**Hand-over after the visit to a soil-survey contractor**

They map fields and orchards for single growers, with people walking the rows. They want a battery-electric tracked rover that follows satellite-guided routes by itself and carries their gamma-ray soil sensor. We would build about 25 a year, to order, at a middle price. Their own mechanic must be able to service it with ordinary tools.

- **Size:** at most 1.3 m long, 1.05 m wide and 0.9 m high, for rows, trailer and trellis wires. At most 250 kg with the sensor.
- **Load:** 70 kg on the tool mounting, besides the sensor. Mean ground pressure laden below 20 kPa; 90 mm clear between the tracks.
- **Driving:** 3.5 km/h continuously, and 6 km/h lightly loaded on firm ground. Laden, it must climb and hold on a 1 in 5 slope, and turn on the spot on turf.
- **Supply:** 48 V, 1.6 kW of drive power, and 5 hours at a mean 1.2 kW. One person must be able to lift a battery pack (25 kg at most).
- **Sensor:** theirs, 132 mm in diameter, 622 mm long, 13 kg, 12 V. It lies crosswise, its axis 600 to 850 mm above ground. At 3.5 km/h no more than a third of the tracks' shake may reach it.
- **Hitch:** their tools have a 2 inch (50.8 mm) square shank with a 16 mm pin.
- **Stopping:** a stop within reach on each side and one by radio. No single wiring fault may defeat a stop. It must hold without power, yet be towable with a flat battery.
- **Surroundings:** -10 to 45 °C, rain, dust and mud; no pressure washing.

We are a small fabrication and machine shop. This volume won't pay for casting dies or large moulds, and every machine is put together by hand.

## Design

**What the ground asks**

1. **Weight.** The budget is 230 kg with the sensor. With 70 kg more it is 300 kg, or 2,943 N: 1,470 N a side. I size the frame for a whole side resting on one support.

2. **Driving force.** A 1 in 5 slope takes 577 N, and rolling drag at a tenth of the weight 289 N, so each track needs 433 N. Turning on the spot at friction 0.7, on 797 mm of track with centres 804 mm apart, takes 0.7 × 2,943 × 797 / (4 × 804) = 510 N a track, before rolling drag.

**Tracks that can still turn**

3. **A raised sprocket.** The sprocket's shaft is 215 mm up, and the idler runs on the ground. With the sprocket on the ground too, the contact would be 908 mm long and the turn would take 580 N instead of 510. It would also run in the soil. Two tracks 110 mm wide press with 2,943 / (2 × 797 × 110) = 17 kPa.

4. **Bogies, not a fixed row.** On a stone, a row of fixed wheels leaves one wheel carrying the side. Four of the six road wheel stations therefore sit in two rocking bogies a side. They swing 15.5° each way, which lifts a wheel 17 mm before its axle meets a rubber pad. Sprung arms would add pivots and wear at walking pace, so I isolate the sensor instead.

5. **Twin wheels.** The wheels stand on both sides of the track's lugs. Each has a double-row 3204 bearing, since the lugs push on the rim and not at the hub. The bogie pivots are hardened sleeves in greased bronze bushes behind O-rings.

6. **Tension by screw.** An M12 screw moves the idler through 40 mm, and two M10 bolts clamp its slider. There is no recoil spring, so a stone caught in the track loads the shafts directly; that load must be worked out before release, and a spring added if they can't bear it.

**Torque, and who carries the track's pull**

7. **Motor and ratio.** Each track has an 800 W motor of 3.8 N m at 2,000 rpm on a 15:1 worm gearbox. At 82 % efficiency that is 47 N m, or 543 N at the 86 mm pitch radius. The peak of 7.3 N m gives 1,040 N for seconds, which covers the turn with its drag. One sprocket turn moves 12 × 45 = 540 mm, so 2,000 rpm is 4.3 km/h and 3,200 rpm is 6.9 km/h. A 20:1 box would stop at 5.2 km/h.

8. **Worm, not in-line planetary.** A planetary wastes less. But the motor would lie at axle height among the thrown soil, with 98 mm left for the reducer beside the machine's middle. The worm stands the motor upright. Its price is the 18 % loss, and an input speed above the 2,800 rpm common for such boxes, hence synthetic oil and an FKM input seal. Unless the supplier allows 3,200, the driver must stop at 2,800, still 6.0 km/h.

9. **A separate bearing housing.** The sprocket runs 196 mm outboard of the gearbox's middle, too far to hang on its hollow output. Two 6205 bearings, 80 mm apart, carry the shaft. Peak pull and as much again for pretension, 2.1 kN at 60 mm beyond the outer bearing, bend the 25 mm shaft to about 81 MPa, or 162 with a notch factor of 2, against some 290 for C45 in rotating bending. A lip seal on a stainless spacer closes the housing. Its nose stands in the inner disc's recess, out of falling soil.

**A frame that hands its load to the rails**

10. **Outriggers.** Three 70 × 10 mm plates join each 40 × 40 × 4 rail to its track beam. A plate alone would put its moment into the rail's side wall over a depth of 10 mm. A gusset makes the joint 40 mm deep, down to the rail's underside. With a whole side on the idler, fully out, the first outrigger takes 1,470 × 428 / 245 = 2,570 N. The weakest section, at the gusset's tip, then has 2,570 N × 52 mm on 1,167 mm³: 115 MPa, against a yield of 235. Skidding sideways there adds up to 1,030 × 158 / 1,167 = 139 MPa, and 254 is over the yield. How far the beam shares this out, and the tip weld's fatigue, must be worked out, or the plates thickened.

11. **Tool bar and hitch.** The 80 × 30 mm bar lies across the rails. 700 N at the middle of its 584 mm span gives 102 N m, about 17 MPa. The receiver under it is broached to 52.6 mm for the 50.8 mm shank.

**Energy and electronics in one dry box**

12. **Two packs.** One battery would weigh 46 kg. Two modules of 25.9 V and 150 Ah in series weigh about 23 kg each and hold 7.8 kWh. With 125 Ah, a battery that has lost a tenth to age and a tenth to frost would last only 6.48 × 0.81 / 1.2 = 4.4 h. They stand side by side under the electronics shelf, which must come out before a pack does. Charging is done in place; if they also swap packs, which is to be asked, the shelf must hinge.

13. **The cabinet.** It is 508 × 566 mm, of 1.5 mm steel, with a raised collar round its mouth so that water on the shoulder stays outside the gasket. A fan draws air through a hooded filter. The gas spring stops the lid at about 104°.

**Keeping the sensor still**

14. **Soft mounts.** Bolted down, the sensor would take all of the ribs' shake. Four wire-rope mounts at 45° give 4 × (3.5 + 1.5) / 2 = 10 N/mm under 13 kg: a bounce at about 4.4 Hz. At 3.5 km/h the ribs pass at 22 Hz, and about a twelfth gets through. Mounts four times as stiff would still pass only a quarter of the bounce, but would rock at up to 17 Hz, so near the ribs' 22 Hz that far more than a third of a rocking shake could get through. The soft ones sag 13 mm, not 3, so they stand 40 mm high under the sensor instead of 28. Each rope runs through both bars of its mount, so the sensor is captive.

**Stopping without trusting the computer**

15. **Two channels.** Each passes through its own contact in both red buttons and the radio stop. One feeds the contactor and the spring brakes. The other feeds the driver's torque-off input and a relay on the stop board, through which the brakes' return wires run. Without that relay, a wire chafed through to 12 V could hold the brakes open, and without torque the rover rolls down a slope. Each 4 N m brake holds 4 × 15 / 0.086 = 700 N at its track. For towing, 12 V from outside feeds brakes and relay, still through the stop contacts of both channels.

16. **Cables.** One plugged lead runs from each motor through a split gland. The lid's cables hang in a loop along its hinge. The sensor's cable runs down an upright.

**Making 25 a year**

- Frame tubes are sawn and drilled, and plates laser-cut. They are welded in a jig, and axle and bush bores are reamed afterwards.
- Wheels, axles, housings and spacers are turned from bar, so they need no castings.
- Tyres are vulcanised over a rib on the rim. This is the one small mould family, and it serves 32 wheels a machine.
- Cabinet sheets are laser-cut, folded and seam-welded. The two air hoods are printed.
- Tracks, motors, gearboxes, bearings, seals, batteries, electronics and rope mounts are bought; the stop board is our own.

**Assembly and service**

1. Weld the outriggers and gussets to the rails before the tool bar covers two of the top seams; add the beams last. Powder coat with the fits masked.
2. Fit tensioners, wheels and bogies, then shafts, gearboxes, sprockets and motors.
3. Work each track on with the idler back; tension it and clamp.
4. Bolt down the cabinet, strap in the packs, then fit shelf, lid, mast and sensor.
5. Filters pull out from below by hand. A wheel bearing is pressed out once its wheel is off and three retainer screws are undone.

**Check against the brief**

- Length: met, 1,132 mm, or 1,142 with the idler fully out.
- Width: met, 938 mm over the bogie bolts' heads.
- Height: met, 818 mm.
- Mass: not shown; 230 kg of 250 is only a budget, so the parts must be summed before release; to be weighed.
- 70 kg load: met for the tool bar, 17 MPa of 235, but not yet shown for the outriggers; a tool hung far out from the hitch is to be tested. A track sliding sideways (1,030 N at 158 mm, shared by three outriggers) gives about 68 MPa with the weight.
- Ground pressure: met, 17 kPa. Clearance: met under the frame, 102 mm; lower down, bogie screw heads stand 5.5 mm in from the tracks' edges.
- 3.5 km/h: met, 4.3. 6 km/h: geared for 6.9 at light load; to be tested.
- Slope: met by calculation; climbing needs 433 N of 543 a track, holding 289 N of 700. Turning: within the peak, 510 + 147 = 657 N of 1,040; heating in repeated turns to be tested.
- 48 V and 1.6 kW: met, 2 × 25.9 V and 2 × 800 W.
- Five hours: met new and warm, when the battery lasts 7.77 / 1.2 = 6.5 h; not shown later. Less a tenth for age and a tenth for frost, both guesses to be checked on the cells' data before release, it is 7.77 × 0.81 / 1.2 = 5.2 h. One that has lost more than 23 % misses it, and full power, at 40 A, empties a new one in 150 / 40 = 3.75 h.
- Pack: not shown; about 23 kg of 25 is scaled from 19 kg for 125 Ah, so the supplier must confirm it; to be weighed.
- Sensor: fits its rings and gets 12 V; height met, 745 mm.
- Shake: met by calculation, a twelfth in bounce and 0.27 in rocking. A quarter of the stiffness, acting 96 mm from the sensor's axis instead of 90, brings the rocking from an estimated 17 Hz at most to 17 / √4 × 96 / 90 = 9 Hz. The ribs pass 2.4 times as fast, and at a damping ratio of 0.17 that lets through √(1 + 0.82²) / √((2.4² - 1)² + 0.82²) = 0.27. Both are to be tested. Near 0.2 m/s the bounce is excited and grows about threefold, as does the rocking at up to 9 × 0.045 = 0.4 m/s, so surveys shouldn't dwell there.
- Hitch: met, 52.6 mm bore and 16.5 mm pin hole.
- Stops, single faults and towing: provided for, and either channel alone closes the brakes; each fault is to be tested on blocks, and so is the drag of the worm gearboxes when the tracks drive them in towing. Reach isn't shown: the buttons lie 442 mm up, and ISO 13850 recommends at least 600, so they must move up, onto the mast.
- Rain, dust, mud, frost and 45 °C: to be tested.
- Ordinary tools: met, except that pressed-in bearings and bushes need a press, and the isolator's ring nut a pin spanner; we must ask whether their mechanic has both, or supply the spanner, a bush puller, and wheels and shafts with their bearings fitted.
- Price: not costed.

design.py (build123d, millimetres) builds the pieces and their assembly, and ends with product, the parts list, where each made piece names the folder of its shop programs. Its other words: bodies: what moves as one, the first standing still; joins: how the copies of a body hold; joints: a tree, each at 0 in the pose drawn; stops: copies that meet at the end of a range; loops: pins that close a linkage; couples: gears, screws, belts and cables; rolls: how it runs on the floor; cables: drawn only; order: each copy with the way it comes from, and how far; show: about six seconds of the product at work; along: threaded on before the wire is fixed; carries: the load of its use; yearly: how many are made in a year; spec: the ratings, loads, sizes and flows of such a product; drives: what moves each axis; tools: tool points with their payload; tolerances: datums, sizes and fits that matter, by piece. Part 1 of 4:

FILE: design.py
"""Tracked autonomous farm rover with a soil sensor on a mast. +X is the drive end, +Y the left side."""
from collections import defaultdict
from math import acos, asin, atan2, ceil, cos, degrees, hypot, pi, radians, sin, sqrt, tan

from build123d import *


# ---------------------------------------------------------------- tracks and running gear
TRACK_Y, TRACK_W, PITCHES = 402, 110, 55  # rubber track, 45 mm pitch, as on the sprocket
RIB_H, CARCASS, CORD = 10, 8, 3  # the cords lie 3 under the inner face
GROOVE_W = (9, 15)  # between two ribs, at root and tip
SIPE_V, SIPE_W, SIPE_DEPTH = 20, 7, 3
LUG_H, LUG_W, LUG_L = 17, 30, (30, 12)  # drive and guide lugs, whose 28 degree flanks roll on a 12-tooth sprocket without undercutting it
TREAD = RIB_H + CARCASS
ROAD_D, IDLER_D, SPROCKET_D, TYRE_T = 110, 210, 166, 10
ROAD_Z, IDLER_Z = TREAD + ROAD_D / 2, TREAD + IDLER_D / 2
IDLER_X, SPROCKET_X, SPROCKET_Z, ROLLER_X = -448, 460, 215, 58
FIXED_X, PIVOT_X, PIVOT_Z, BOGIE_ARM = (-264, 349), (-81, 169), 120, 57  # neighbouring tyres stay 2.5 apart even with the bump pads crushed flat
TOP_SLOPE = atan2(SPROCKET_Z - IDLER_Z, SPROCKET_X - IDLER_X) - asin((IDLER_D - SPROCKET_D) / 2 / hypot(SPROCKET_Z - IDLER_Z, SPROCKET_X - IDLER_X))
ROLLER_Z = IDLER_Z + (ROLLER_X - IDLER_X) * tan(TOP_SLOPE) + (IDLER_D - ROAD_D) / 2 / cos(TOP_SLOPE)
WHEEL_V, WHEEL_W, RECESS = 18, 27, 4  # V: from the middle of the track
TYRE_KEY_W, TYRE_KEY_H = 6, 3  # a rib round the rim, over which the tyre is vulcanised
ROAD_RECESS_D, IDLER_RECESS_D = 78, 160
WHEEL_BEARING, SHAFT_BEARING = (20, 47, 20.6), (25, 52, 15)  # 3204-2RS, whose two rows take the guide lugs' push on the rim, and 6205-2RS
SHOULDER_D, RETAINER_D, RETAINER_T, RETAINER_PCD, RETAINER_TAP = 41, 76, 2, 62, 12
SEAT_V1 = WHEEL_V + WHEEL_W - RECESS
SEAT_V0 = SEAT_V1 - WHEEL_BEARING[2]
AXLE_D, AXLE_L = 19.98, 2 * SEAT_V1 - 0.6  # the end screws clamp the inner rings
AXLE_TAP, COLLAR_D, COLLAR_W, WAIST_D = 26, 26, 5, 20
SPACER_D, SPACER_BORE, CAP_T = 28, 20.2, 6  # spacers between the twin wheels
BOGIE_V, BOGIE_T, BOGIE_HEAD_R, BOGIE_FOOT_R = SEAT_V1 + CAP_T, 8, 20, 16
PIVOT_D, JOURNAL_D, END_PLAY = 25, 16, 0.5  # a hardened sleeve, clamped between the bogie's plates, rocks in a tube through the beam
BUSH_BORE, BUSH_SEAT, BUSH_L, BUSH_FLANGE_T = 16.1, 20, 15, 5  # flanged bronze bushes, with the room between them packed with grease
PIVOT_CORD, SEAL_SEAT_D, SEAL_SEAT_L = 2, 19.4, 2.6  # an O-ring in each flange keeps the grease in and the soil out
PIVOT_HALF = SEAT_V1 - END_PLAY - BUSH_FLANGE_T
BUSH_PRESS, WHEEL_PRESS = 0.06, 0.02
BUMP_PAD = (40, 14, 3)
CHAMFER, VENT_D, CLOSE_M10 = 0.5, 5, 10.5
SLEEVE_D, SLEEVE_HOLE, BIG_SLEEVE_D, BIG_SLEEVE_HOLE, SLEEVE_PROUD = 11.7, 12, 15.7, 16, 0.5  # sleeves keep bolts from crushing the tubes
CLEAR = {3: 3.4, 4: 4.5, 5: 5.5, 6: 6.6, 8: 9, 10: 11, 12: 13.5}  # clearance holes
THREAD = {3: 0.5, 4: 0.7, 5: 0.8, 6: 1, 8: 1.25, 10: 1.5, 12: 1.75}  # coarse pitches

# ---------------------------------------------------------------- welded frame; a tube is (width, height, wall, corner radius)
BEAM, BEAM_X, BEAM_Z0 = (30, 50, 4, 8), (-325, 372), 103
BEAM_Z1 = BEAM_Z0 + BEAM[1]
OUTRIGGER_X, OUTRIGGER_W, OUTRIGGER_T, OUTRIGGER_LAP = (-275, -30, 325), 70, 10, 22  # between rail and track beam
DECK_Z = BEAM_Z1 + OUTRIGGER_T
RAIL, RAIL_X, RAIL_Y0 = (40, 40, 4, 6), (-315, 490), 272  # it runs on under the sprocket's shaft
RAIL_Z, RAIL_Y1 = DECK_Z - RAIL[1] / 2, RAIL_Y0 + RAIL[0]
GUSSET_T, GUSSET_H, GUSSET_L = OUTRIGGER_T, RAIL[1] - OUTRIGGER_T, 38  # under each outrigger, down to the rail's underside; it ends short of the inner wheels
GUSSET_FOOT, GUSSET_TIP, GUSSET_SNIPE = 3, 4, 5  # blunt ends for the weld to run round; the snipe clears the outrigger's fillet
CROSS_X, BOX_BOLT_Y = (-30, 210), 215
TAIL_X, TAIL_Z = 495, 128  # ties the drive plates together
TOOL_BAR, TOOL_BAR_X, TOOL_BAR_L = (80, 30, 3, 6), -275, 750
TOOL_BAR_Z1 = DECK_Z + TOOL_BAR[1]
RECEIVER, RECEIVER_X0, HITCH_PIN_AT, HITCH_PIN_D = (60, 60, 4, 8), -285, 64, 16.5  # takes a 2 inch (50.8) hitch shank and its 16 mm pin
RECEIVER_BORE, RECEIVER_BORE_R = 52.6, 3.5  # broached, which also takes out the tube's seam
RECEIVER_L = CROSS_X[0] - RAIL[0] / 2 - RECEIVER_X0
HANGER_T, HANGER_R, HANGER_ROOT, POST_ROOT = 12, 20, 44, 60  # between the twin wheels
DRIVE_PLATE_T, DRIVE_PLATE_R, DRIVE_PLATE_X, DRIVE_PLATE_Z0 = 12, 58, (320, 525), 102
DRIVE_PLATE_Y = RAIL_Y0 - DRIVE_PLATE_T
SLIDER_T, SLIDER_H, SLIDER_X1, SLIDER_NOSE_R, SLIDER_CHAMFER = 20, 40, -185, 24, 4  # the chamfers clear the tube's round corners
TENSION_RANGE, TENSION_Z, TENSION_HOLE = (-10, 30), 180, 12.5
TENSION_LUG_X, SLIDER_LUG_X, LUG_TOP = (-214, -184), (-391, -361), TENSION_Z + 12
CLAMP_X, CLAMP_Z, CLAMP_SLEEVE_D, CLAMP_SLEEVE_HOLE = (-300, -215), 132, 19.7, 20  # two bolts clamp the slider to one wall of the beam
SHIM_T, SHIM_H = (BEAM[0] - SLIDER_T) / 2 - BEAM[2], 30  # keeps the slider in the middle
NUT_H, WASHER_T, PIVOT_WASHER_T = 10.8, 2.5, 2

# ---------------------------------------------------------------- drives
RATIO, WORM_EFFICIENCY = 15, 0.82
MOTOR_NM, MOTOR_RATED_RPM, MOTOR_PEAK_NM, MOTOR_RPM = 3.8, 2000, 7.3, 3200  # 800 W at 30 A; the driver's limit of 58 A; top speed, at light load
WORM_OFFSET, GEARBOX_W, GEARBOX_HUB_L, GEARBOX_R, GEARBOX_NOSE, GEARBOX_TOP = 50, 85, 92, 60, 84, 97  # size 50 worm gearbox
GEARBOX_SPIGOT, GEARBOX_SPIGOT_L, GEARBOX_PCD = 70, 2.5, 85  # its standard side face: spigot 70, four M8 on 85, 10 deep
GEARBOX_TAP, GEARBOX_CAP_H = 10, 14
LOCK_WASHER = (8.7, 13.5, 2.5)  # on these, the M8 x 35 screws enter the gearbox by 8.5
MOTOR_W, MOTOR_H, MOTOR_FLANGE_T, MOTOR_COVER_Z = 100, 150, 10, 104
ELBOW_OUT, ELBOW_Z = 14, (72, 100)  # where the motor's lead leaves it
MOTOR_PCD, MOTOR_SPIGOT, MOTOR_SHAFT = 115, 95, 19  # 100 mm servo flange
SHAFT_D, SHAFT_MID_D, KEY_W, KEY_H, KEY_L, KEY_DEPTH, KEYWAY_TOP = 25, 30, 8, 7, 56, 4, 15.8  # DIN 6885 keys
HOUSING_D, HOUSING_BORE, HOUSING_FLANGE_D, HOUSING_FLANGE_T = 66, 45, 104, 12  # between gearbox and sprocket
HOUSING_Y, HOUSING_PLAY, REGISTER_L = DRIVE_PLATE_Y - HOUSING_FLANGE_T, 0.8, 3  # the gearbox centres in the housing's register, and not in the welded plate
GEARBOX_Y = HOUSING_Y - GEARBOX_W / 2
HOUSING_SEATS, BEARING_PRESS, HUB_PLAY, SHAFT_TAP = (7, 102), 0.01, 0.05, 28  # the seats: over both bearings, from the gearbox's face
BEARING_Y0, BEARING_Y1 = (HOUSING_Y + z for z in HOUSING_SEATS)
DISC_W, DISC_RECESS = 24, 6
HUB_V = WHEEL_V + DISC_W - DISC_RECESS
SHAFT_Y0, SHAFT_Y1 = GEARBOX_Y - GEARBOX_HUB_L / 2 + 2, TRACK_Y + HUB_V - 1
CIRCLIP = (23.9, 1.2, 31)  # DIN 471 for a 25 shaft: groove, thickness, outside
TEETH, SPROCKET_T, TOOTH_PLAY, SPROCKET_PCD, DISC_BOSS_D, DISC_RECESS_D = 12, 20, 1, 118, 130, 90
TOOTH_TIP_R, ROOT_RELIEF = 2, 7  # the relief goes on so far under the involute, clear of the rolling lug's tip
SOIL_D = 16  # soil leaves each tooth gap by a notch in its root and a window in the inner disc
SHAFT_CAP_D, SHAFT_CAP_T, SHAFT_SPACER_D = 38, 6, 32
SHAFT_SEAL, SEAL_PRESS, LIP_SQUEEZE = (SHAFT_SPACER_D, 55, 8), 0.2, 0.3  # its lips run on the stainless spacer; the room between seal and bearing is packed with grease
NOSE_GAP = 2  # the housing's nose reaches into the inner disc's recess, which shields the seal from the soil
HOUSING_L = TRACK_Y - HUB_V - NOSE_GAP - HOUSING_Y

# ---------------------------------------------------------------- cabinet
BOX_X, BOX_HALF, SHEET, STRIP_T, STRIP_W = (-140, 368), 283, 1.5, 3, 28
BOX_Z0, SHOULDER_Z, LID_Z0, LID_Z1 = DECK_Z + STRIP_T - 0.5, 385, 390, 411  # the floor squeezes its rubber strips by 0.5
SHOULDER_W, COLLAR_Z, GASKET_W, FOAM_T = 28, 404, 14, 8  # the collar squeezes the gasket, of closed-cell EPDM sponge, by 2.5
FLOOR_Z = BOX_Z0 + SHEET
HINGE_X, HINGE_Z, HINGE_Y, HINGE_SCREWS, LEAF_SCREWS, HINGE_SCREW_Z = BOX_X[1] - 9, 399, 170, 9, 30, 395  # concealed
STAY_FOOT, STAY_HEAD, STAY_Y, STAY_L, STAY_STROKE = Vector(-124, 358), Vector(222, 387.5), 240, 535, 200  # gas spring: its eyes (x, z) with the lid shut; shelf and batteries lift out past it
STAY_EYE_D, STAY_EYE_W, STAY_PIN_D, STAY_PIN_L, STAY_LUG_T, STAY_TUBE = 16, 10, 8, 10.2, 3, (22, 310)
STAY_ARMS = [eye - Vector(HINGE_X, HINGE_Z) for eye in (STAY_FOOT, STAY_HEAD)]
LID_OPEN = round(degrees(acos((STAY_ARMS[0].length ** 2 + STAY_ARMS[1].length ** 2 - STAY_L ** 2) / 2 / STAY_ARMS[0].length / STAY_ARMS[1].length)) - abs(STAY_ARMS[0].get_angle(STAY_ARMS[1])), 1)
LATCH_X, LATCH_Y, BUTTON_X, BUTTON_Y, PANEL_HOLE = -80, 200, 280, 233, 22.3  # 22 mm panel holes
KEY_NOTCH, BARREL_KEY = (3.2, 24.1), (2.9, 12.6, 1.3)  # the IEC 60947-5-1 notch (wide, overall) of the switches' holes, and the key in it (wide, reach, long)
LATCH_HOLE, LATCH_FLATS = (22.5, 20.2), 19.9  # the quarter-turn latch's standard double-D cut-out, and its barrel across the flats
DOME_X, DOME_D, DOME_H, WHIP_X, WHIP_Y, WHIP_TIP_Z = 152, 150, 40, 184, 42, 734
FITTING_Z, GLAND_Y, ISOLATOR_Y, RELEASE_Y, VENTS_AT = 326, 222, -151, 161, [(-50, 196), (-50, 354)]
CHARGE_Y = 115  # its plug passes 25 clear of the left motor
FITTING_HOLE, GLAND_HOLE = 20.3, 25.3  # M20 and M25
SENSOR_SOCKET = (236, 275)  # behind the far upright
FAN_AT, FAN_W, FAN_T, FAN_SCREWS = (312, 330), 70, 25, 61.5  # behind the hood
GRILLE_D, GRILLE_SLOT, GRILLE_PITCH = 52, 4.5, 7.5
HOOD_W, HOOD_H, HOOD_DEPTH, HOOD_LEAN, HOOD_WALL, HOOD_RIB = 76, 88, 30, 8, 2.4, 2
FILTER, OUTLET_FILTER, FILTER_CATCH, FILTER_PLAY = (52, 78, 8), (29, 50, 8), 3, 0.4  # each mat is pushed up into its hood over the catches of its ribs, and pulled out, by hand
OUTLET_AT, OUTLET_HOOD, OUTLET_SLOT_L = (-118, 345), (34, 60, 26), 34  # the air leaves under a small hood at the tool end
BATTERY, BATTERY_X0, BATTERY_Y, BATTERY_PLAY = (348, 216, 160), -104, 120, 3
TRAY_T, TRAY_H, PAD_T = 2, 36, 8
TRAY_X, TRAY_HALF = (BATTERY_X0 - BATTERY_PLAY - TRAY_T, BATTERY_X0 + BATTERY[0] + BATTERY_PLAY + TRAY_T), BATTERY_Y + BATTERY[1] / 2 + BATTERY_PLAY + TRAY_T
STRAP_W, STRAP_T, STRAP_SLOT, STRAP_BAR = 25, 1.5, (30, 4), 8  # a strap over each module, from a slot in each end of the tray
BATTERY_Z0 = FLOOR_Z + TRAY_T + PAD_T
POST_D, POST_HOLE, POST_AT, POST_TAP = 16, 18, [(10, 0), (135, 0), (262, -215), (262, 215)], 16
SHELF_X, SHELF_HALF, SHELF_T, SHELF_Z0 = (-120, 276), 228, 3, BATTERY_Z0 + BATTERY[2] + 5.5  # squeezes its foam by 2.5
SHELF_Z1, POST_L = SHELF_Z0 + SHELF_T, SHELF_Z0 - FLOOR_Z
SHELF_FOAM, SHELF_FOAM_AT = (30, 70), [(x, y) for x in (-83, 215) for y in (-185, 185)]  # steadies the shelf's corners
LEDGE_X, LEDGE_HALF, LEDGE_H, LEDGE_T = -108, 250, 28, 2  # the shelf's tool end tucks under it
DRIVER, DRIVER_Z, DRIVER_SCREWS = (190, 120, 38), 274, (170, 100)
CONTACTOR_AT, FUSE_AT, RESISTOR_AT, RELAY_AT, FLOOR_SCREWS = (296, -40), (300, -154), (300, 65), (296, 170), 25
BRANCH_AT, BRANCH_STUDS, RESISTOR = (318, -243), (68, 18), (48, 98, 26)
AISLE_X, PLUG_STRIP, PLUG_BODY = (95, 185), 3, 25  # the modules stand in two rows, with their plugs toward an aisle
MODULES = {  # row, y, length, depth, height
    "Computer": (0, -160, 120, 100, 28), "Navigation controller": (0, -45, 82, 50, 16), "GNSS receiver": (0, 50, 80, 50, 22),
    "Router": (0, 160, 110, 90, 28), "Converter": (1, -155, 90, 70, 32), "Stop receiver": (1, 160, 80, 55, 25)}
MODULE_INSET = 12
BOARD, BOARD_AT, BOARD_HOLES, BOARD_HOLE_D, BOARD_CORNER, STANDOFF_D, STANDOFF_L = (90, 120, 1.6), (225, 0), (80, 110), 3.2, 3, 4.2, 10
BOARD_PLUGS = {"supply": 17, "fan": -17, "buttons A": 25, "remote": 5.7, "buttons B": -14, "contactor": -26, "brakes": 0, "release": 14, "enable": 28, "pilot": 41, "serial": 10}  # along their edges
BOARD_PLUG_INSET = 8

# ---------------------------------------------------------------- sensor mast
MAST_X, MAST_Y, UPRIGHT, CROSSBAR, CROSSBAR_Z0, CROSSBAR_L = -264, 90, (50, 50, 3, 3), (50, 40, 3, 3), 595, 686
CROSSBAR_Z1 = CROSSBAR_Z0 + CROSSBAR[1]
FOOT_T, FOOT_W, FOOT_X1, FOOT_TOP_BOLTS = 4, 108, -227, ((-288, -248), 43)
FOOT_FRONT_PITCH, FOOT_FRONT_Z = 30, (172, 184)  # two rows of three, set closer to stay on the tube's flat
SOCKET_Z0, SOCKET_Z1, SOCKET_BOLT_Z = TOOL_BAR_Z1 + FOOT_T, 250, 226
SOCKET_X = MAST_X - (RECEIVER_BORE - UPRIGHT[0]) / 2  # each upright lies against its socket's drive-end wall
MAST_SCREW_Z, NUT_PLATE = (210, 240), (42, 50, 10)  # two screws draw it against that wall by a plate inside it
JOINT_T, JOINT_Z, JOINT_BOLTS = 3, (541, 631), [(-15, 615), (15, 615), (0, 574), (-15, 553), (15, 553)]
END_PLATE, END_SCREWS, PLUG_L, PLUG_PLAY = (90, 48, 4), (22, 18), 30, 0.4
CRADLE_T, CRADLE_Y0, CRADLE_WING, CRADLE_ANGLE, CRADLE_BOLT_Y = 3, 268, 54, 45, (282, 328)
SENSOR_Z, SENSOR_D, SENSOR_HALF, SENSOR_FACE_D = 745, 132, 307, 121
RING_D, RING_T, RING_LIP, RING_FOOT, RING_PAD, RING_CORNER_R = 146, 20, 5, 75, 76, 20  # foot and pads: from the sensor's axis
# Four wire-rope mounts stand on the cradles' wings and point at the sensor's axis. It bounces on them at 4 Hz and rocks at 3 to 9 Hz, well damped;
# the track's ribs pass at 27 Hz at rated speed. Each rope is crimped through both bars, so that the sensor is captive
MOUNT_H, MOUNT_BAR, MOUNT_STUD = 40, (30, 12, 7), 9  # its height under the sensor's weight
ROPE_D, ROPE_AT, ROPE_STRAIGHT = 3, 10, 14
RING_Y0, SENSOR_RISE = SENSOR_HALF + RING_LIP - RING_T, SENSOR_Z - CROSSBAR_Z1
WING_SIN, WING_COS, WING_R = sin(radians(CRADLE_ANGLE)), cos(radians(CRADLE_ANGLE)), RING_PAD + MOUNT_H + CRADLE_T
CRADLE_FLAT = (WING_R - SENSOR_RISE * WING_COS) / WING_SIN
RING_BORE, RING_LIP_D = SENSOR_D + 0.4, SENSOR_FACE_D + 1

SIDES = (-1, 1)
UP = (Align.CENTER, Align.CENTER, Align.MIN)
DOWN = (Align.CENTER, Align.CENTER, Align.MAX)
ALONG_X, ALONG_Y = Plane.YZ, Plane.XZ  # sketch planes for holes along X (y, z) and along Y (x, z)


# ================================================================ features that many pieces share
def circle_of(count, pcd, start=0):
    return [(pcd / 2 * cos(radians(start + 360 * k / count)), pcd / 2 * sin(radians(start + 360 * k / count))) for k in range(count)]


def corners(a, b, x=0, y=0):
    return [(x + i * a / 2, y + j * b / 2) for i in SIDES for j in SIDES]


def outline(points, plane=Plane.XY):
    """A sketch through points (u, v) or (u, v, corner radius)."""
    with BuildSketch(plane) as sketch:
        with BuildLine():
            Polyline([p[:2] for p in points], close=True)
        make_face()
        for u, v, *radius in points:
            if radius and radius[0]:
                fillet(sketch.vertices().sort_by_distance((u, v, 0))[0], radius[0])
    return sketch.sketch


def turned(points, mode=Mode.ADD, axis=Axis.Z):
    """Revolves a profile of (radius, z) points."""
    revolve(outline(points, Plane.XZ if axis == Axis.Z else Plane.XY), axis, mode=mode)


def holes(points, d, plane=Plane.XY, depth=None):
    """Holes square to a plane: through all, or to a depth under it."""
    with Locations(*[plane.location * Pos(*p) for p in points]):
        Cylinder(d / 2, depth or 2000, align=DOWN if depth else Align.CENTER, mode=Mode.SUBTRACT)


def drilled_depth(d, depth):
    return depth + 3 * THREAD[d]


def tapped(points, d, depth, plane):
    """Blind tapped holes under a plane, with the drill's run-on and point."""
    core = d - THREAD[d]
    holes(points, d, plane, depth)
    holes(points, core, plane, drilled_depth(d, depth))
    with Locations(*[plane.location * Pos(*p, -drilled_depth(d, depth)) for p in points]):
        Cone(0, core / 2, core / 2 / tan(radians(70)), align=DOWN, mode=Mode.SUBTRACT)


def block(x, y, z, mode=Mode.ADD):
    with Locations((min(x), min(y), min(z))):
        Box(abs(x[1] - x[0]), abs(y[1] - y[0]), abs(z[1] - z[0]), align=Align.MIN, mode=mode)


def rod(d, z0, z1, at=(0, 0), plane=Plane.XY, mode=Mode.ADD):
    with Locations(plane.location * Pos(*at, min(z0, z1))):
        Cylinder(d / 2, abs(z1 - z0), align=UP, mode=mode)


def hexagon(across, z0, z1, mode=Mode.ADD):
    extrude(outline(circle_of(6, across / cos(pi / 6)), Plane.XY.offset(z0)), z1 - z0, dir=(0, 0, 1), mode=mode)


def tube(section, length, plane):
    """Square or rectangular tube from a plane."""
    w, h, wall, r = section
    with BuildSketch(plane) as sketch:
        RectangleRounded(w, h, r)
        if r > wall:
            RectangleRounded(w - 2 * wall, h - 2 * wall, r - wall, mode=Mode.SUBTRACT)
        else:
            Rectangle(w - 2 * wall, h - 2 * wall, mode=Mode.SUBTRACT)
    extrude(sketch.sketch, length)


def folded(points, t, plane, span):
    """Sheet along a line of sharp corners, t thick to its left, bent at an inside radius of t; span: from, to along the plane's normal."""
    ways = [(Vector(b) - Vector(a)).normalized() for a, b in zip(points, points[1:])]
    near, far = [], []
    for p, a, b in zip(points, ways[:1] + ways, ways + ways[-1:]):
        turn = a.cross(b).Z
        q = Vector(p) + Vector(-a.Y - b.Y, a.X + b.X) * (t / (1 + a.dot(b)))
        radii = (0, 0) if abs(turn) < 1e-9 else (2 * t, t) if turn > 0 else (t, 2 * t)
        near.append((*p, radii[0]))
        far.append((q.X, q.Y, radii[1]))
    extrude(outline(near + far[::-1], plane.offset(min(span))), abs(span[1] - span[0]), dir=plane.z_dir)


def plate(points, t, z=0):
    extrude(outline(points, Plane.XY.offset(z)), t, dir=(0, 0, 1))


def rounded(x, y, r):
    return [(x[0], y[0], r), (x[1], y[0], r), (x[1], y[1], r), (x[0], y[1], r)]


def ring_profile(bore, d, length, c=CHAMFER):
    a, b = bore / 2, d / 2
    return [(a + c, 0), (b - c, 0), (b, c), (b, length - c), (b - c, length), (a + c, length), (a, length - c), (a, c)]


def make_ring(bore, d, length, c=CHAMFER):
    with BuildPart() as part:
        if c:
            turned(ring_profile(bore, d, length, c))
        else:
            rod(d, 0, length)
            holes([(0, 0)], bore)
    return part.part


def mirrored_profile(half):
    return [(r, -z) for r, z in half[::-1]] + half


# ================================================================ frame
def make_rail():
    with BuildPart() as part:
        tube(RAIL, RAIL_X[1] - RAIL_X[0], ALONG_X)
    return part.part


def make_cross_tube():
    with BuildPart() as part:
        tube(RAIL, 2 * RAIL_Y0, ALONG_Y.offset(-RAIL_Y0))
        holes([(0, s * BOX_BOLT_Y) for s in SIDES], CLEAR[8])
        holes([(0, s * BOX_BOLT_Y) for s in SIDES], BIG_SLEEVE_HOLE, Plane.XY.offset(RAIL[1]), RAIL[1])
    return part.part


def make_tail_tube():
    with BuildPart() as part:
        tube(RAIL, 2 * DRIVE_PLATE_Y, ALONG_Y.offset(-DRIVE_PLATE_Y))
        holes([(0, 0)], VENT_D, Plane.XY.offset(-RAIL[1] / 2 + RAIL[2]), RAIL[2])  # vent and drain
    return part.part


FOOT_TOP_HOLES = [(x, s * FOOT_TOP_BOLTS[1]) for x in FOOT_TOP_BOLTS[0] for s in SIDES]
FOOT_FRONT_HOLES = [(k * FOOT_FRONT_PITCH, z) for z in FOOT_FRONT_Z for k in (-1, 0, 1)]
BAR_TOP_HOLES = [(x - TOOL_BAR_X, y + s * MAST_Y) for s in SIDES for x, y in FOOT_TOP_HOLES]
BAR_FRONT_HOLES = [(y + s * MAST_Y, z - DECK_Z - TOOL_BAR[1] / 2) for s in SIDES for y, z in FOOT_FRONT_HOLES]


def make_tool_bar():
    with BuildPart() as part:
        tube(TOOL_BAR, TOOL_BAR_L, ALONG_Y.offset(-TOOL_BAR_L / 2))
        holes(BAR_TOP_HOLES, CLEAR[6])
        holes(BAR_TOP_HOLES, SLEEVE_HOLE, Plane.XY, TOOL_BAR[1])
        holes(BAR_FRONT_HOLES, CLEAR[5], ALONG_X)
    return part.part


BEAM_ZC = BEAM_Z0 + BEAM[1] / 2
BEAM_PIVOT_HOLES, BEAM_CLAMP_HOLES = [(x - BEAM_X[0], PIVOT_Z - BEAM_ZC) for x in PIVOT_X], [(x - BEAM_X[0], CLAMP_Z - BEAM_ZC) for x in CLAMP_X]


def make_track_beam():
    with BuildPart() as part:
        tube(BEAM, BEAM_X[1] - BEAM_X[0], ALONG_X)
        holes(BEAM_PIVOT_HOLES, PIVOT_D, ALONG_Y)
        holes(BEAM_CLAMP_HOLES, CLOSE_M10, ALONG_Y)
        holes(BEAM_CLAMP_HOLES, CLAMP_SLEEVE_HOLE, ALONG_Y, BEAM[0])
    return part.part


def receiver_tube(length, plane):
    tube(RECEIVER, length, plane)
    extrude(outline(rounded(*[(-RECEIVER_BORE / 2, RECEIVER_BORE / 2)] * 2, RECEIVER_BORE_R), plane), length, dir=plane.z_dir, mode=Mode.SUBTRACT)


def make_receiver():
    with BuildPart() as part:
        receiver_tube(RECEIVER_L, ALONG_X)
        holes([(HITCH_PIN_AT, 0)], HITCH_PIN_D, ALONG_Y)
    return part.part


def make_outrigger():
    """Butts on the rail and laps the track beam."""
    reach, half = TRACK_Y - BEAM[0] / 2 + OUTRIGGER_LAP - RAIL_Y1, OUTRIGGER_W / 2
    with BuildPart() as part:
        plate([(-half, 0), (half, 0), (half, reach, 12), (-half, reach, 12)], OUTRIGGER_T)
    return part.part


def make_gusset():
    """Ties an outrigger to the rail's bottom wall. The origin is the corner between them; the inner wheels come off under its slope."""
    with BuildPart() as part:
        plate([(0, -GUSSET_SNIPE), (0, -GUSSET_H), (GUSSET_FOOT, -GUSSET_H), (GUSSET_L, -GUSSET_TIP), (GUSSET_L, 0), (GUSSET_SNIPE, 0)], GUSSET_T)
    return part.part


def make_drive_plate():
    """Laps the rail; the bearing housing passes through it from inboard."""
    (x0, x1), z0, deck = (x - SPROCKET_X for x in DRIVE_PLATE_X), DRIVE_PLATE_Z0 - SPROCKET_Z, DECK_Z - 8 - SPROCKET_Z
    with BuildPart() as part:
        plate([(x0, z0, 8), (x1, z0, 8), (x1, DRIVE_PLATE_R, 45), (-DRIVE_PLATE_R, DRIVE_PLATE_R, 45), (-DRIVE_PLATE_R - 15, deck, 12), (x0, deck, 8)], DRIVE_PLATE_T)
        holes([(0, 0)], HOUSING_D + HOUSING_PLAY)
        holes(circle_of(4, GEARBOX_PCD, 45), CLEAR[8])
    return part.part


def make_lug(reach, r, root, bore):
    """A round-ended lug, its bore at the origin, its root reach away."""
    lean = acos(r / hypot(reach, root / 2)) - atan2(reach, root / 2)
    x, y = r * cos(lean), r * sin(lean)
    with BuildPart() as part:
        with BuildSketch():
            with BuildLine():
                Polyline((-x, y), (-root / 2, -reach), (root / 2, -reach), (x, y))
                ThreePointArc((x, y), (0, r), (-x, y))
            make_face()
            Circle(bore / 2, mode=Mode.SUBTRACT)
        extrude(amount=HANGER_T)
    return part.part


def make_wheel_hanger():
    return make_lug(BEAM_Z0 - ROAD_Z, HANGER_R, HANGER_ROOT, WHEEL_BEARING[0])


def make_roller_post():
    return make_lug(ROLLER_Z - BEAM_Z1, HANGER_R, POST_ROOT, WHEEL_BEARING[0])


def make_tension_lug():
    """A block that stands lengthwise on the beam; the screw's axis is X."""
    length, foot, top = TENSION_LUG_X[1] - TENSION_LUG_X[0], BEAM_Z1 - TENSION_Z, LUG_TOP - TENSION_Z
    with BuildPart() as part:
        plate([(0, foot), (length, foot), (length, top, 2), (0, top, 2)], SLIDER_T)
        holes([(0, SLIDER_T / 2)], TENSION_HOLE, ALONG_X)
    return part.part


def make_shaft_with_tapped_ends(profile, d, depth):
    with BuildPart() as part:
        turned(profile)
        tapped([(0, 0)], d, depth, Plane.XY.offset(profile[-1][1]))
        tapped([(0, 0)], d, depth, Plane((0, 0, profile[0][1]), z_dir=(0, 0, -1)))
    return part.part


def make_pivot_tube():
    return make_ring(BUSH_SEAT, PIVOT_D, 2 * PIVOT_HALF)


def make_tube_plug(section):
    w, h, wall, r = section
    with BuildPart() as part:
        plate(rounded((-w / 2, w / 2), (-h / 2, h / 2), r), 3)
        plate(rounded((wall - w / 2, w / 2 - wall), (wall - h / 2, h / 2 - wall), r - wall), 12, -12)
        block((wall + 2 - w / 2, w / 2 - wall - 2), (wall + 2 - h / 2, h / 2 - wall - 2), (-12, 0), Mode.SUBTRACT)
    return part.part


# ================================================================ running gear
def track_path():
    """The track's inner face as arcs (x, z, radius, from, to), anticlockwise from the idler."""
    wheels = [(IDLER_X, IDLER_Z, IDLER_D / 2), (FIXED_X[1], ROAD_Z, ROAD_D / 2), (SPROCKET_X, SPROCKET_Z, SPROCKET_D / 2)]
    out = [atan2(b[1] - a[1], b[0] - a[0]) - acos((a[2] - b[2]) / hypot(b[0] - a[0], b[1] - a[1])) for a, b in zip(wheels, wheels[1:] + wheels[:1])]
    return [(*w, out[k - 1], out[k - 1] + (out[k] - out[k - 1]) % (2 * pi)) for k, w in enumerate(wheels)]


def track_runs():
    """Each arc's length along the cords, with the straight that follows it."""
    arcs = track_path()
    return [(a, (a[2] + CORD) * (a[4] - a[3]), sqrt((b[0] - a[0]) ** 2 + (b[1] - a[1]) ** 2 - (b[2] - a[2]) ** 2)) for a, b in zip(arcs, arcs[1:] + arcs[:1])]


TRACK_PITCH = sum(arc + straight for _, arc, straight in track_runs()) / PITCHES


def on_track(s):
    """The place s along the cords, on the inner face, with Y pointing out."""
    s %= TRACK_PITCH * PITCHES
    for (x, z, r, a0, a1), arc, straight in track_runs():
        if s <= arc + straight + 1e-6:
            a, run = min(a0 + s / (r + CORD), a1), max(s - arc, 0)
            return Location((x + r * cos(a) - run * sin(a), z + r * sin(a) + run * cos(a)), degrees(a) - 90)
        s -= arc + straight


def track_loop(out):
    with BuildSketch() as sketch:
        with BuildLine():
            arcs = [[(x + (r + out) * cos(a), z + (r + out) * sin(a)) for a in (a0, (a0 + a1) / 2, a1)] for x, z, r, a0, a1 in track_path()]
            for arc, following in zip(arcs, arcs[1:] + arcs[:1]):
                ThreePointArc(*arc)
                Line(arc[2], following[0])
        make_face()
    return sketch.sketch


LUG_START = sum(arc + straight for _, arc, straight in track_runs()[:2]) + TRACK_PITCH / 2  # the first lug on the sprocket
TOOTH_START = degrees(track_path()[2][3])


def make_track():
    with BuildPart() as part:
        with BuildSketch() as side:
            add(track_loop(TREAD))
            add(track_loop(0), mode=Mode.SUBTRACT)
            with Locations(*[on_track(LUG_START + (k + 0.5) * TRACK_PITCH) for k in range(PITCHES)]):
                Polygon((-GROOVE_W[0] / 2, CARCASS), (GROOVE_W[0] / 2, CARCASS), (GROOVE_W[1] / 2, TREAD + 1), (-GROOVE_W[1] / 2, TREAD + 1), align=None, mode=Mode.SUBTRACT)
        extrude(amount=TRACK_W / 2, both=True)
        with BuildSketch(*[Plane.XY.offset(s * SIPE_V) for s in SIDES]):
            add(track_loop(TREAD + 2))
            add(track_loop(TREAD - SIPE_DEPTH), mode=Mode.SUBTRACT)
        extrude(amount=SIPE_W / 2, both=True, mode=Mode.SUBTRACT)
        with BuildSketch():
            with Locations(*[on_track(LUG_START + k * TRACK_PITCH) for k in range(PITCHES)]):
                Polygon((-LUG_L[1] / 2, -LUG_H), (LUG_L[1] / 2, -LUG_H), (LUG_L[0] / 2, 0), (LUG_L[0] / 2, 1), (-LUG_L[0] / 2, 1), (-LUG_L[0] / 2, 0), align=None)
        extrude(amount=LUG_W / 2, both=True)
    return part.part


def rim_profile(d):
    """From the inner face over the tyre's key to the outer face."""
    r, a, b = d / 2 - TYRE_T, (WHEEL_W - TYRE_KEY_W) / 2, (WHEEL_W + TYRE_KEY_W) / 2
    return [(r, 0), (r, a - 1), (r + TYRE_KEY_H, a), (r + TYRE_KEY_H, b), (r, b + 1), (r, WHEEL_W)]


def hub_profile(recess_d):
    """From the outer face through the bearing's seat to the inner face."""
    seat, c, floor = (WHEEL_BEARING[1] - WHEEL_PRESS) / 2, CHAMFER, WHEEL_W - RECESS
    return [(recess_d / 2 + 2, WHEEL_W), (recess_d / 2, floor), (seat + c, floor), (seat, floor - c), (seat, SEAT_V0 - WHEEL_V), (SHOULDER_D / 2, SEAT_V0 - WHEEL_V), (SHOULDER_D / 2, 0)]


RETAINER_HOLES = circle_of(3, RETAINER_PCD, 90)


def make_wheel(d, recess_d):
    with BuildPart() as part:
        turned(rim_profile(d) + hub_profile(recess_d))
        tapped(RETAINER_HOLES, 5, RETAINER_TAP, Plane.XY.offset(WHEEL_W - RECESS))
    return part.part


def make_road_wheel():
    return make_wheel(ROAD_D, ROAD_RECESS_D)


def make_idler_wheel():
    return make_wheel(IDLER_D, IDLER_RECESS_D)


def tyre_profile(d):
    return [(d / 2 - 2, 0), (d / 2, 2), (d / 2, WHEEL_W - 2), (d / 2 - 2, WHEEL_W), *rim_profile(d)[::-1]]


def make_tyre(d):
    with BuildPart() as part:
        turned(tyre_profile(d))
    return part.part


def make_road_tyre():
    return make_tyre(ROAD_D)


def make_idler_tyre():
    return make_tyre(IDLER_D)


def make_bearing_retainer():
    with BuildPart() as part:
        rod(RETAINER_D, 0, RETAINER_T)
        holes([(0, 0)], SHOULDER_D)
        holes(RETAINER_HOLES, CLEAR[5])
    return part.part


def axle_profile(collars):
    r, end, c = AXLE_D / 2, AXLE_L / 2, CHAMFER
    middle = [(WAIST_D / 2, SEAT_V0 - COLLAR_W), (COLLAR_D / 2, SEAT_V0 - COLLAR_W), (COLLAR_D / 2, SEAT_V0), (r, SEAT_V0)]
    return mirrored_profile(middle * collars + [(r, end - c), (r - c, end), (0, end)])


def make_fixed_axle():
    return make_shaft_with_tapped_ends(axle_profile(False), 10, AXLE_TAP)


def make_bogie_axle():
    return make_shaft_with_tapped_ends(axle_profile(True), 10, AXLE_TAP)


RINGS = {  # bore, outside, length
    "Axle spacer": (SPACER_BORE, SPACER_D, SEAT_V0 - HANGER_T / 2),
    "Idler spacer": (SPACER_BORE, SPACER_D, SEAT_V0 - SLIDER_T / 2),
    "Axle cap": (CLOSE_M10, SPACER_D, CAP_T),
    "Pivot sleeve": (CLOSE_M10, JOURNAL_D, 2 * SEAT_V1),
    "Tool bar sleeve": (CLEAR[6], SLEEVE_D, TOOL_BAR[1] - TOOL_BAR[2] + SLEEVE_PROUD),
    "Crossbar sleeve": (CLEAR[6], SLEEVE_D, CROSSBAR[1] - CROSSBAR[2] + SLEEVE_PROUD),
    "Cabinet sleeve": (CLEAR[8], BIG_SLEEVE_D, BOX_Z0 - DECK_Z + RAIL[1] - RAIL[2]),
    "Clamp sleeve": (CLOSE_M10, CLAMP_SLEEVE_D, (BEAM[0] - SLIDER_T) / 2 + SLEEVE_PROUD),
    "Socket sleeve": (CLOSE_M10, BIG_SLEEVE_D, (RECEIVER[0] + RECEIVER_BORE) / 2 + SLEEVE_PROUD),
    "Shaft spacer": (SHAFT_D + 0.2, SHAFT_SPACER_D, TRACK_Y - HUB_V - BEARING_Y1)}


def make_axle_spacer():
    return make_ring(*RINGS["Axle spacer"])


def make_idler_spacer():
    return make_ring(*RINGS["Idler spacer"])


def make_axle_cap():
    return make_ring(*RINGS["Axle cap"])


def make_pivot_sleeve():
    return make_ring(*RINGS["Pivot sleeve"])


def bush_profile():
    """Its flange stands on z = 0: the outside from the nose up, then the inside from the flange down."""
    bore, seat, flange, seal, top, c = BUSH_BORE / 2, (BUSH_SEAT + BUSH_PRESS) / 2, PIVOT_D / 2, SEAL_SEAT_D / 2, BUSH_FLANGE_T, CHAMFER
    return [(seat - c, -BUSH_L), (seat, 2 * c - BUSH_L), (seat, 0), (flange, 0), (flange, top - c), (flange - c, top),
            (seal + 0.3, top), (seal, top - 0.3), (seal, top - SEAL_SEAT_L), (bore, top - SEAL_SEAT_L), (bore, c - BUSH_L), (bore + c, -BUSH_L)]


def make_pivot_bush():
    with BuildPart() as part:
        turned(bush_profile())
    return part.part


def make_pivot_seal():
    with BuildPart() as part:
        Torus((JOURNAL_D + PIVOT_CORD) / 2, PIVOT_CORD / 2)
    return part.part


def make_tool_bar_sleeve():
    return make_ring(*RINGS["Tool bar sleeve"])


def make_crossbar_sleeve():
    return make_ring(*RINGS["Crossbar sleeve"])


def make_cabinet_sleeve():
    return make_ring(*RINGS["Cabinet sleeve"])


def make_clamp_sleeve():
    """Passes through one wall of the beam, and presses the slider against the other"""
    return make_ring(*RINGS["Clamp sleeve"])


def make_socket_sleeve():
    """Passes through one wall of the socket and through the upright, as its pin, and bears on the other wall"""
    return make_ring(*RINGS["Socket sleeve"])


def make_shaft_spacer():
    return make_ring(*RINGS["Shaft spacer"])


BOGIE_HOLES = [(s * BOGIE_ARM, ROAD_Z - PIVOT_Z) for s in SIDES]
BOGIE_SWING = round(degrees(asin((PIVOT_Z - ROAD_Z) / hypot(*BOGIE_HOLES[0])) - asin((PIVOT_Z - BEAM_Z0 + BUMP_PAD[2] + WAIST_D / 2) / hypot(*BOGIE_HOLES[0]))), 1)


def make_bogie_plate():
    arm, lean = hypot(*BOGIE_HOLES[1]), atan2(BOGIE_HOLES[1][1], BOGIE_HOLES[1][0])
    spread = acos((BOGIE_HEAD_R - BOGIE_FOOT_R) / arm)
    with BuildPart() as part:
        with BuildSketch() as sketch:
            with BuildLine():
                foot = [Vector(BOGIE_HOLES[1]) + Vector(cos(a), sin(a)) * BOGIE_FOOT_R for a in (lean + spread, lean, lean - spread)]
                head = Vector(cos(lean + spread), sin(lean + spread)) * BOGIE_HEAD_R
                RadiusArc((0, BOGIE_HEAD_R), head, BOGIE_HEAD_R)
                Line(head, foot[0])
                ThreePointArc(*foot)
                Line(foot[2], (0, BOGIE_HEAD_R / sin(lean - spread)))
                mirror(about=Plane.YZ)
            make_face()
            fillet(sketch.vertices().filter_by(lambda v: abs(v.X) < 0.01 and v.Y < 0), 30)
        extrude(amount=BOGIE_T, dir=(0, 0, 1))
        holes([(0, 0), *BOGIE_HOLES], CLOSE_M10)
    return part.part


def make_bump_pad():
    with BuildPart() as part:
        plate(rounded((-BUMP_PAD[0] / 2, BUMP_PAD[0] / 2), (-BUMP_PAD[1] / 2, BUMP_PAD[1] / 2), 2), BUMP_PAD[2])
    return part.part


SLIDER_LUG, SLIDER_EDGES = [x - IDLER_X for x in SLIDER_LUG_X], [BEAM_ZC + s * SLIDER_H / 2 - IDLER_Z for s in SIDES]
CLAMP_SLOTS, CLAMP_SLOT_L = [(x - sum(TENSION_RANGE) / 2 - IDLER_X, CLAMP_Z - IDLER_Z) for x in CLAMP_X], TENSION_RANGE[1] - TENSION_RANGE[0] + 10.2
CHAMFER_X = (BEAM_X[0] - TENSION_RANGE[1] - CHAMFER - IDLER_X, SLIDER_X1 - IDLER_X)  # all that ever enters the beam


def make_slider_blank():
    (z0, z1), top, x1 = SLIDER_EDGES, LUG_TOP - IDLER_Z, SLIDER_X1 - IDLER_X
    with BuildPart() as part:
        plate([(-SLIDER_NOSE_R, -SLIDER_NOSE_R, 22), (SLIDER_NOSE_R, -SLIDER_NOSE_R, 20), (2 * SLIDER_NOSE_R, z0, 20), (x1, z0, 4), (x1, z1, 4), (SLIDER_LUG[1], z1, 1), (SLIDER_LUG[1], top, 3),
               (SLIDER_LUG[0], top, 3), (SLIDER_LUG[0], z1, 10), (-SLIDER_NOSE_R, z1, 22)], SLIDER_T)
    return part.part


def make_idler_slider():
    """Carries the idler's axle, telescopes in the track beam, and is the tension screw's nut; the ends of its slots are its stops."""
    (z0, z1), (x0, x1), reach = SLIDER_EDGES, CHAMFER_X, SLIDER_CHAMFER + CHAMFER
    with BuildPart() as part:
        add(make_slider_blank())
        holes([(0, 0)], WHEEL_BEARING[0])
        with BuildSketch():
            with Locations(*CLAMP_SLOTS):
                SlotOverall(CLAMP_SLOT_L, CLOSE_M10)
        extrude(amount=SLIDER_T, mode=Mode.SUBTRACT)
        for v in (z0 - CHAMFER, z1 + CHAMFER):  # each chamfer runs out in the cone of its cutter
            for face, inward in ((0, 1), (SLIDER_T, -1)):
                extrude(outline([(v - reach, face), (v + reach, face), (v, face + inward * reach)], ALONG_X.offset(x0)), x1 - x0, dir=(1, 0, 0), mode=Mode.SUBTRACT)
                with Locations(Plane((x0, v, face), z_dir=(0, 0, inward))):
                    Cone(reach, 0, reach, align=UP, mode=Mode.SUBTRACT)
        holes([(TENSION_Z - IDLER_Z, SLIDER_T / 2)], 12, ALONG_X)
    return part.part


def make_slider_shim():
    """Its first hole is the origin"""
    span = CLAMP_X[1] - CLAMP_X[0]
    with BuildPart() as part:
        plate(rounded((-20, span + 20), [BEAM_ZC - CLAMP_Z + s * SHIM_H / 2 for s in SIDES], 3), SHIM_T)
        holes([(0, 0), (span, 0)], CLOSE_M10)
    return part.part


# ================================================================ sprocket and its shaft
SPROCKET_HOLES, DISC_BOSS = circle_of(TEETH, SPROCKET_PCD), WHEEL_V - SPROCKET_T / 2
SOIL_WINDOWS, DISC_T = circle_of(TEETH, SPROCKET_PCD, 180 / TEETH), DISC_BOSS + DISC_W


def keyway():
    block((0, KEYWAY_TOP), (-KEY_W / 2, KEY_W / 2), (-GEARBOX_HUB_L, GEARBOX_HUB_L), Mode.SUBTRACT)


PITCH_R, LUG_FLANK = SPROCKET_D / 2 + CORD, atan2((LUG_L[0] - LUG_L[1]) / 2, LUG_H)
BASE_R = PITCH_R * cos(LUG_FLANK)


def tooth_flank(r):
    """The point at radius r of the involute on which a lug's flank rolls; X is the middle of the gap."""
    pressure, half_gap = acos(BASE_R / r), LUG_L[0] / 2 + CORD * tan(LUG_FLANK) + TOOTH_PLAY
    angle = half_gap / PITCH_R + (tan(pressure) - pressure) - (tan(LUG_FLANK) - LUG_FLANK)
    return r * cos(angle), r * sin(angle)

def tooth_gap():
    tip = SPROCKET_D / 2 + 1
    flank = [tooth_flank(r) for r in (BASE_R, (BASE_R + tip) / 2, tip)]
    with BuildSketch() as sketch:
        with BuildLine():
            Polyline((SPROCKET_PCD / 2, 0), (SPROCKET_PCD / 2, SOIL_D / 2), (flank[0][0] - ROOT_RELIEF, flank[0][1]), flank[0])
            ThreePointArc(*flank)
            Line(flank[2], (tip + 2, 0))
            mirror(about=Plane.XZ)
        make_face()
    return sketch.sketch


def make_sprocket():
    """Its teeth stand between the track's lugs; the track lies on the two discs beside it"""
    gap = tooth_gap()
    with BuildPart() as part:
        with BuildSketch() as sketch:
            Circle(SPROCKET_D / 2)
            with PolarLocations(0, TEETH, 180 / TEETH):
                add(gap, mode=Mode.SUBTRACT)
            fillet(sketch.vertices().filter_by(lambda v: hypot(v.X, v.Y) > SPROCKET_D / 2 - 0.01 and abs(v.Y) > 0.01), TOOTH_TIP_R)
        extrude(amount=SPROCKET_T)
        holes(SOIL_WINDOWS, SOIL_D)
        holes([(0, 0)], SHAFT_D)
        keyway()
        holes(SPROCKET_HOLES, CLEAR[6])
    return part.part


def disc_profile():
    r, bore, c, floor = SPROCKET_D / 2, SHAFT_D / 2, CHAMFER, DISC_T - DISC_RECESS
    return [(bore + c, 0), (DISC_BOSS_D / 2, 0), (DISC_BOSS_D / 2, DISC_BOSS), (r - 2, DISC_BOSS), (r, DISC_BOSS + 2), (r, DISC_T - 2), (r - 2, DISC_T),
            (DISC_RECESS_D / 2 + 2, DISC_T), (DISC_RECESS_D / 2, floor), (bore + c, floor), (bore, floor - c), (bore, c)]


def make_sprocket_disc(bolt_hole, windows=()):
    with BuildPart() as part:
        turned(disc_profile())
        keyway()
        holes(SPROCKET_HOLES, bolt_hole)
        if windows:
            holes(windows, SOIL_D)
    return part.part


def make_outer_sprocket_disc():
    return make_sprocket_disc(CLEAR[6])


def make_inner_sprocket_disc():
    return make_sprocket_disc(6, SOIL_WINDOWS)


SHAFT_L = SHAFT_Y1 - SHAFT_Y0
SHAFT_SHOULDERS = (BEARING_Y0 + SHAFT_BEARING[2] - SHAFT_Y0, BEARING_Y1 - SHAFT_BEARING[2] - SHAFT_Y0)
SHAFT_GROOVE = (BEARING_Y0 - SHAFT_Y0 - CIRCLIP[1] - 0.3, BEARING_Y0 - SHAFT_Y0)
KEY_AT = (GEARBOX_Y - SHAFT_Y0, TRACK_Y - SHAFT_Y0 - 6)


def shaft_profile():
    r, mid, c, (a, b) = SHAFT_D / 2 - 0.01, SHAFT_MID_D / 2, CHAMFER, SHAFT_SHOULDERS
    seat, hub, w = (SHAFT_D + BEARING_PRESS) / 2, (SHAFT_D - HUB_PLAY) / 2, SHAFT_BEARING[2]
    return [(0, 0), (hub - 1, 0), (hub, 1), (hub, a - w - 1), (seat, a - w - 0.5), (seat, a), (mid - c, a), (mid, a + c),
            (mid, b - c), (mid - c, b), (seat, b), (seat, b + w - 1), (r, b + w), (r, SHAFT_L - 1), (r - 1, SHAFT_L), (0, SHAFT_L)]


def make_drive_shaft():
    with BuildPart() as part:
        turned(shaft_profile())
        turned([(CIRCLIP[0] / 2, SHAFT_GROOVE[0]), (SHAFT_D, SHAFT_GROOVE[0]), (SHAFT_D, SHAFT_GROOVE[1]), (CIRCLIP[0] / 2, SHAFT_GROOVE[1])], Mode.SUBTRACT)
        with BuildSketch(ALONG_X.offset(SHAFT_D / 2 - KEY_DEPTH)):
            with Locations(*[(0, z) for z in KEY_AT]):
                SlotOverall(KEY_L, KEY_W, rotation=90)
        extrude(amount=KEY_H, mode=Mode.SUBTRACT)
        tapped([(0, 0)], 10, SHAFT_TAP, Plane.XY.offset(SHAFT_L))
    return part.part


def make_key():
    with BuildPart() as part:
        with BuildSketch():
            SlotOverall(KEY_L, KEY_W)
        extrude(amount=KEY_H)
    return part.part


def housing_profile():
    """The outside from the gearbox's face on, then the inside back to it."""
    r, flange, register, seat, bore = HOUSING_D / 2, HOUSING_FLANGE_D / 2, GEARBOX_SPIGOT / 2, (SHAFT_BEARING[1] - BEARING_PRESS) / 2, HOUSING_BORE / 2
    near, far, c = HOUSING_SEATS[0] + SHAFT_BEARING[2], HOUSING_SEATS[1] - SHAFT_BEARING[2], CHAMFER
    mouth, shoulder = SHAFT_SEAL[1] / 2, HOUSING_L - SHAFT_SEAL[2]
    return [(flange - c, 0), (flange, c), (flange, HOUSING_FLANGE_T - c), (flange - c, HOUSING_FLANGE_T), (r, HOUSING_FLANGE_T), (r, HOUSING_L - 1), (r - 1, HOUSING_L),
            (mouth + c, HOUSING_L), (mouth, HOUSING_L - 2 * c), (mouth, shoulder), (seat + c, shoulder), (seat, shoulder - c), (seat, far), (bore, far),
            (bore, near), (seat, near), (seat, REGISTER_L + c), (seat + c, REGISTER_L), (register, REGISTER_L), (register, c), (register + c, 0)]


def make_bearing_housing():
    with BuildPart() as part:
        turned(housing_profile())
        holes(circle_of(4, GEARBOX_PCD, 45), CLEAR[8])
    return part.part


def make_shaft_seal():
    """Open toward the bearing at z = 0, with its dust lip outside. Its steel case and garter spring aren't drawn"""
    shaft, r, w = SHAFT_SEAL[0] / 2, (SHAFT_SEAL[1] + SEAL_PRESS) / 2, SHAFT_SEAL[2]
    lip = shaft - LIP_SQUEEZE
    with BuildPart() as part:
        turned([(r - 2, 0), (r - 0.5, 0), (r, 1), (r, w), (lip, w), (lip, w - 0.5), (shaft + 1.5, w - 2), (lip, 2.3), (lip, 2), (shaft + 1, 1), (shaft + 3, 1), (shaft + 3, w - 2), (r - 2, w - 2)])
    return part.part


def make_circlip():
    with BuildPart() as part:
        rod(CIRCLIP[2], 0, CIRCLIP[1])
        holes([(0, 0)], CIRCLIP[0])
        block((0, CIRCLIP[2]), (-2, 2), (0, CIRCLIP[1]), Mode.SUBTRACT)
    return part.part


def make_shaft_cap():
    return make_ring(CLEAR[10], SHAFT_CAP_D, SHAFT_CAP_T, 0)


# ================================================================ bought worm gearbox: the output runs along Y through the origin, the worm stands upright
GEARBOX_BEARING, GEARBOX_SEAL, WORM_BEARING, INPUT_BEARING = (40, 68, 15), (40, 62, 8), (20, 47, 14), (30, 55, 13)
GEARBOX_BEARING_Y, GEARBOX_SEAL_Y, WORM_BEARING_Z, INPUT_BEARING_Z, WORM_D, WORM_WHEEL_D = 17, 35, -54, 56, 24.4, 75
MOTOR_HOLES = circle_of(4, MOTOR_PCD, 45)


def make_gearbox_case():
    """Worm and wheel inside it are drawn without their teeth"""
    half, r, worm = GEARBOX_W / 2, GEARBOX_R, (WORM_OFFSET, 0)
    with BuildPart() as part:
        extrude(outline(rounded((-r, GEARBOX_NOSE), (-r, r + 14), 7), ALONG_Y), half - 2, both=True)
        for s in SIDES:  # the sides are sunk between rim, ribs and boss
            extrude(outline(rounded((7 - r, GEARBOX_NOSE - 7), (7 - r, r + 7), 5), ALONG_Y.offset(s * half)), 9, both=True, mode=Mode.SUBTRACT)
            for z in range(-40, 61, 20):
                block((30, GEARBOX_NOSE - 5), (s * 30, s * (half - 3)), (z - 1.5, z + 1.5))
        rod(100, -half, half, plane=ALONG_Y)
        rod(GEARBOX_SPIGOT - 0.04, -half - GEARBOX_SPIGOT_L, half + GEARBOX_SPIGOT_L, plane=ALONG_Y)
        block((GEARBOX_NOSE - 2, GEARBOX_NOSE), (-26, 26), (-44, 58), Mode.SUBTRACT)  # seat of the rating plate
        for y, z in corners(68, 112, 0, 7):
            rod(8.5, GEARBOX_NOSE - 9, GEARBOX_NOSE, (y, z), ALONG_X, Mode.SUBTRACT)
        rod(68, r, GEARBOX_TOP - 12, worm)
        plate(rounded((WORM_OFFSET - MOTOR_W / 2, WORM_OFFSET + MOTOR_W / 2), (-MOTOR_W / 2, MOTOR_W / 2), 8), 14, GEARBOX_TOP - 14)
        rod(94, -GEARBOX_BEARING_Y, GEARBOX_BEARING_Y, plane=ALONG_Y, mode=Mode.SUBTRACT)  # oil room
        rod(GEARBOX_BEARING[1], -GEARBOX_BEARING_Y - GEARBOX_BEARING[2], GEARBOX_BEARING_Y + GEARBOX_BEARING[2], plane=ALONG_Y, mode=Mode.SUBTRACT)
        holes([(0, 0)], GEARBOX_SEAL[1], ALONG_Y)
        rod(40, WORM_BEARING_Z - 2, GEARBOX_TOP, worm, mode=Mode.SUBTRACT)
        rod(WORM_BEARING[1], WORM_BEARING_Z, WORM_BEARING_Z + WORM_BEARING[2], worm, mode=Mode.SUBTRACT)
        rod(INPUT_BEARING[1], INPUT_BEARING_Z, GEARBOX_TOP, worm, mode=Mode.SUBTRACT)
        rod(MOTOR_SPIGOT, GEARBOX_TOP - 4, GEARBOX_TOP, worm, mode=Mode.SUBTRACT)
        holes([(x + WORM_OFFSET, y) for x, y in MOTOR_HOLES], 8, Plane.XY.offset(GEARBOX_TOP), 14)
        for s in SIDES:
            holes(circle_of(4, GEARBOX_PCD, 45), 8, Plane((0, s * half, 0), x_dir=(1, 0, 0), z_dir=(0, s, 0)), GEARBOX_TAP)
    return part.part


def make_gearbox_cap():
    """Covers the end of the hollow output."""
    r = GEARBOX_SPIGOT / 2 - 1
    with BuildPart() as part:
        turned([(r - 3, 0), (r, 0), (r, 3), (r - 5, 3), (r - 8, GEARBOX_CAP_H, 8), (0, GEARBOX_CAP_H), (0, GEARBOX_CAP_H - 2), (r - 9.6, GEARBOX_CAP_H - 2, 6), (r - 6.5, 1), (r - 3, 1)])
    return part.part


def make_worm_wheel():
    with BuildPart() as part:
        rod(GEARBOX_BEARING[0] - 0.1, -GEARBOX_HUB_L / 2, GEARBOX_HUB_L / 2)
        rod(48, 0.2 - GEARBOX_BEARING_Y, GEARBOX_BEARING_Y - 0.2)
        rod(WORM_WHEEL_D, -11, 11)
        holes([(0, 0)], SHAFT_D)
        keyway()
    return part.part


def make_worm():
    seat, foot, neck = WORM_BEARING_Z + WORM_BEARING[2] + 0.2, WORM_BEARING[0] / 2 - 0.05, INPUT_BEARING[0] / 2 - 0.05
    with BuildPart() as part:
        turned([(0, WORM_BEARING_Z), (foot, WORM_BEARING_Z), (foot, seat), (WORM_D / 2, seat), (WORM_D / 2, 44), (17, 48), (17, INPUT_BEARING_Z - 0.2), (neck, INPUT_BEARING_Z - 0.2), (neck, GEARBOX_TOP - 6), (0, GEARBOX_TOP - 6)])
        rod(MOTOR_SHAFT, GEARBOX_TOP - 42, GEARBOX_TOP, mode=Mode.SUBTRACT)
        block((0, 12.3), (-3, 3), (GEARBOX_TOP - 42, GEARBOX_TOP), Mode.SUBTRACT)
    return part.part


# ================================================================ bought motor, standing on its flange
MOTOR_BEARING, MOTOR_BEARING_Z, STATOR, STATOR_Z, BRAKE_Z, ENCODER_Z = (20, 42, 12), (2, 92), (53, 86, 56), 24, 104, 134
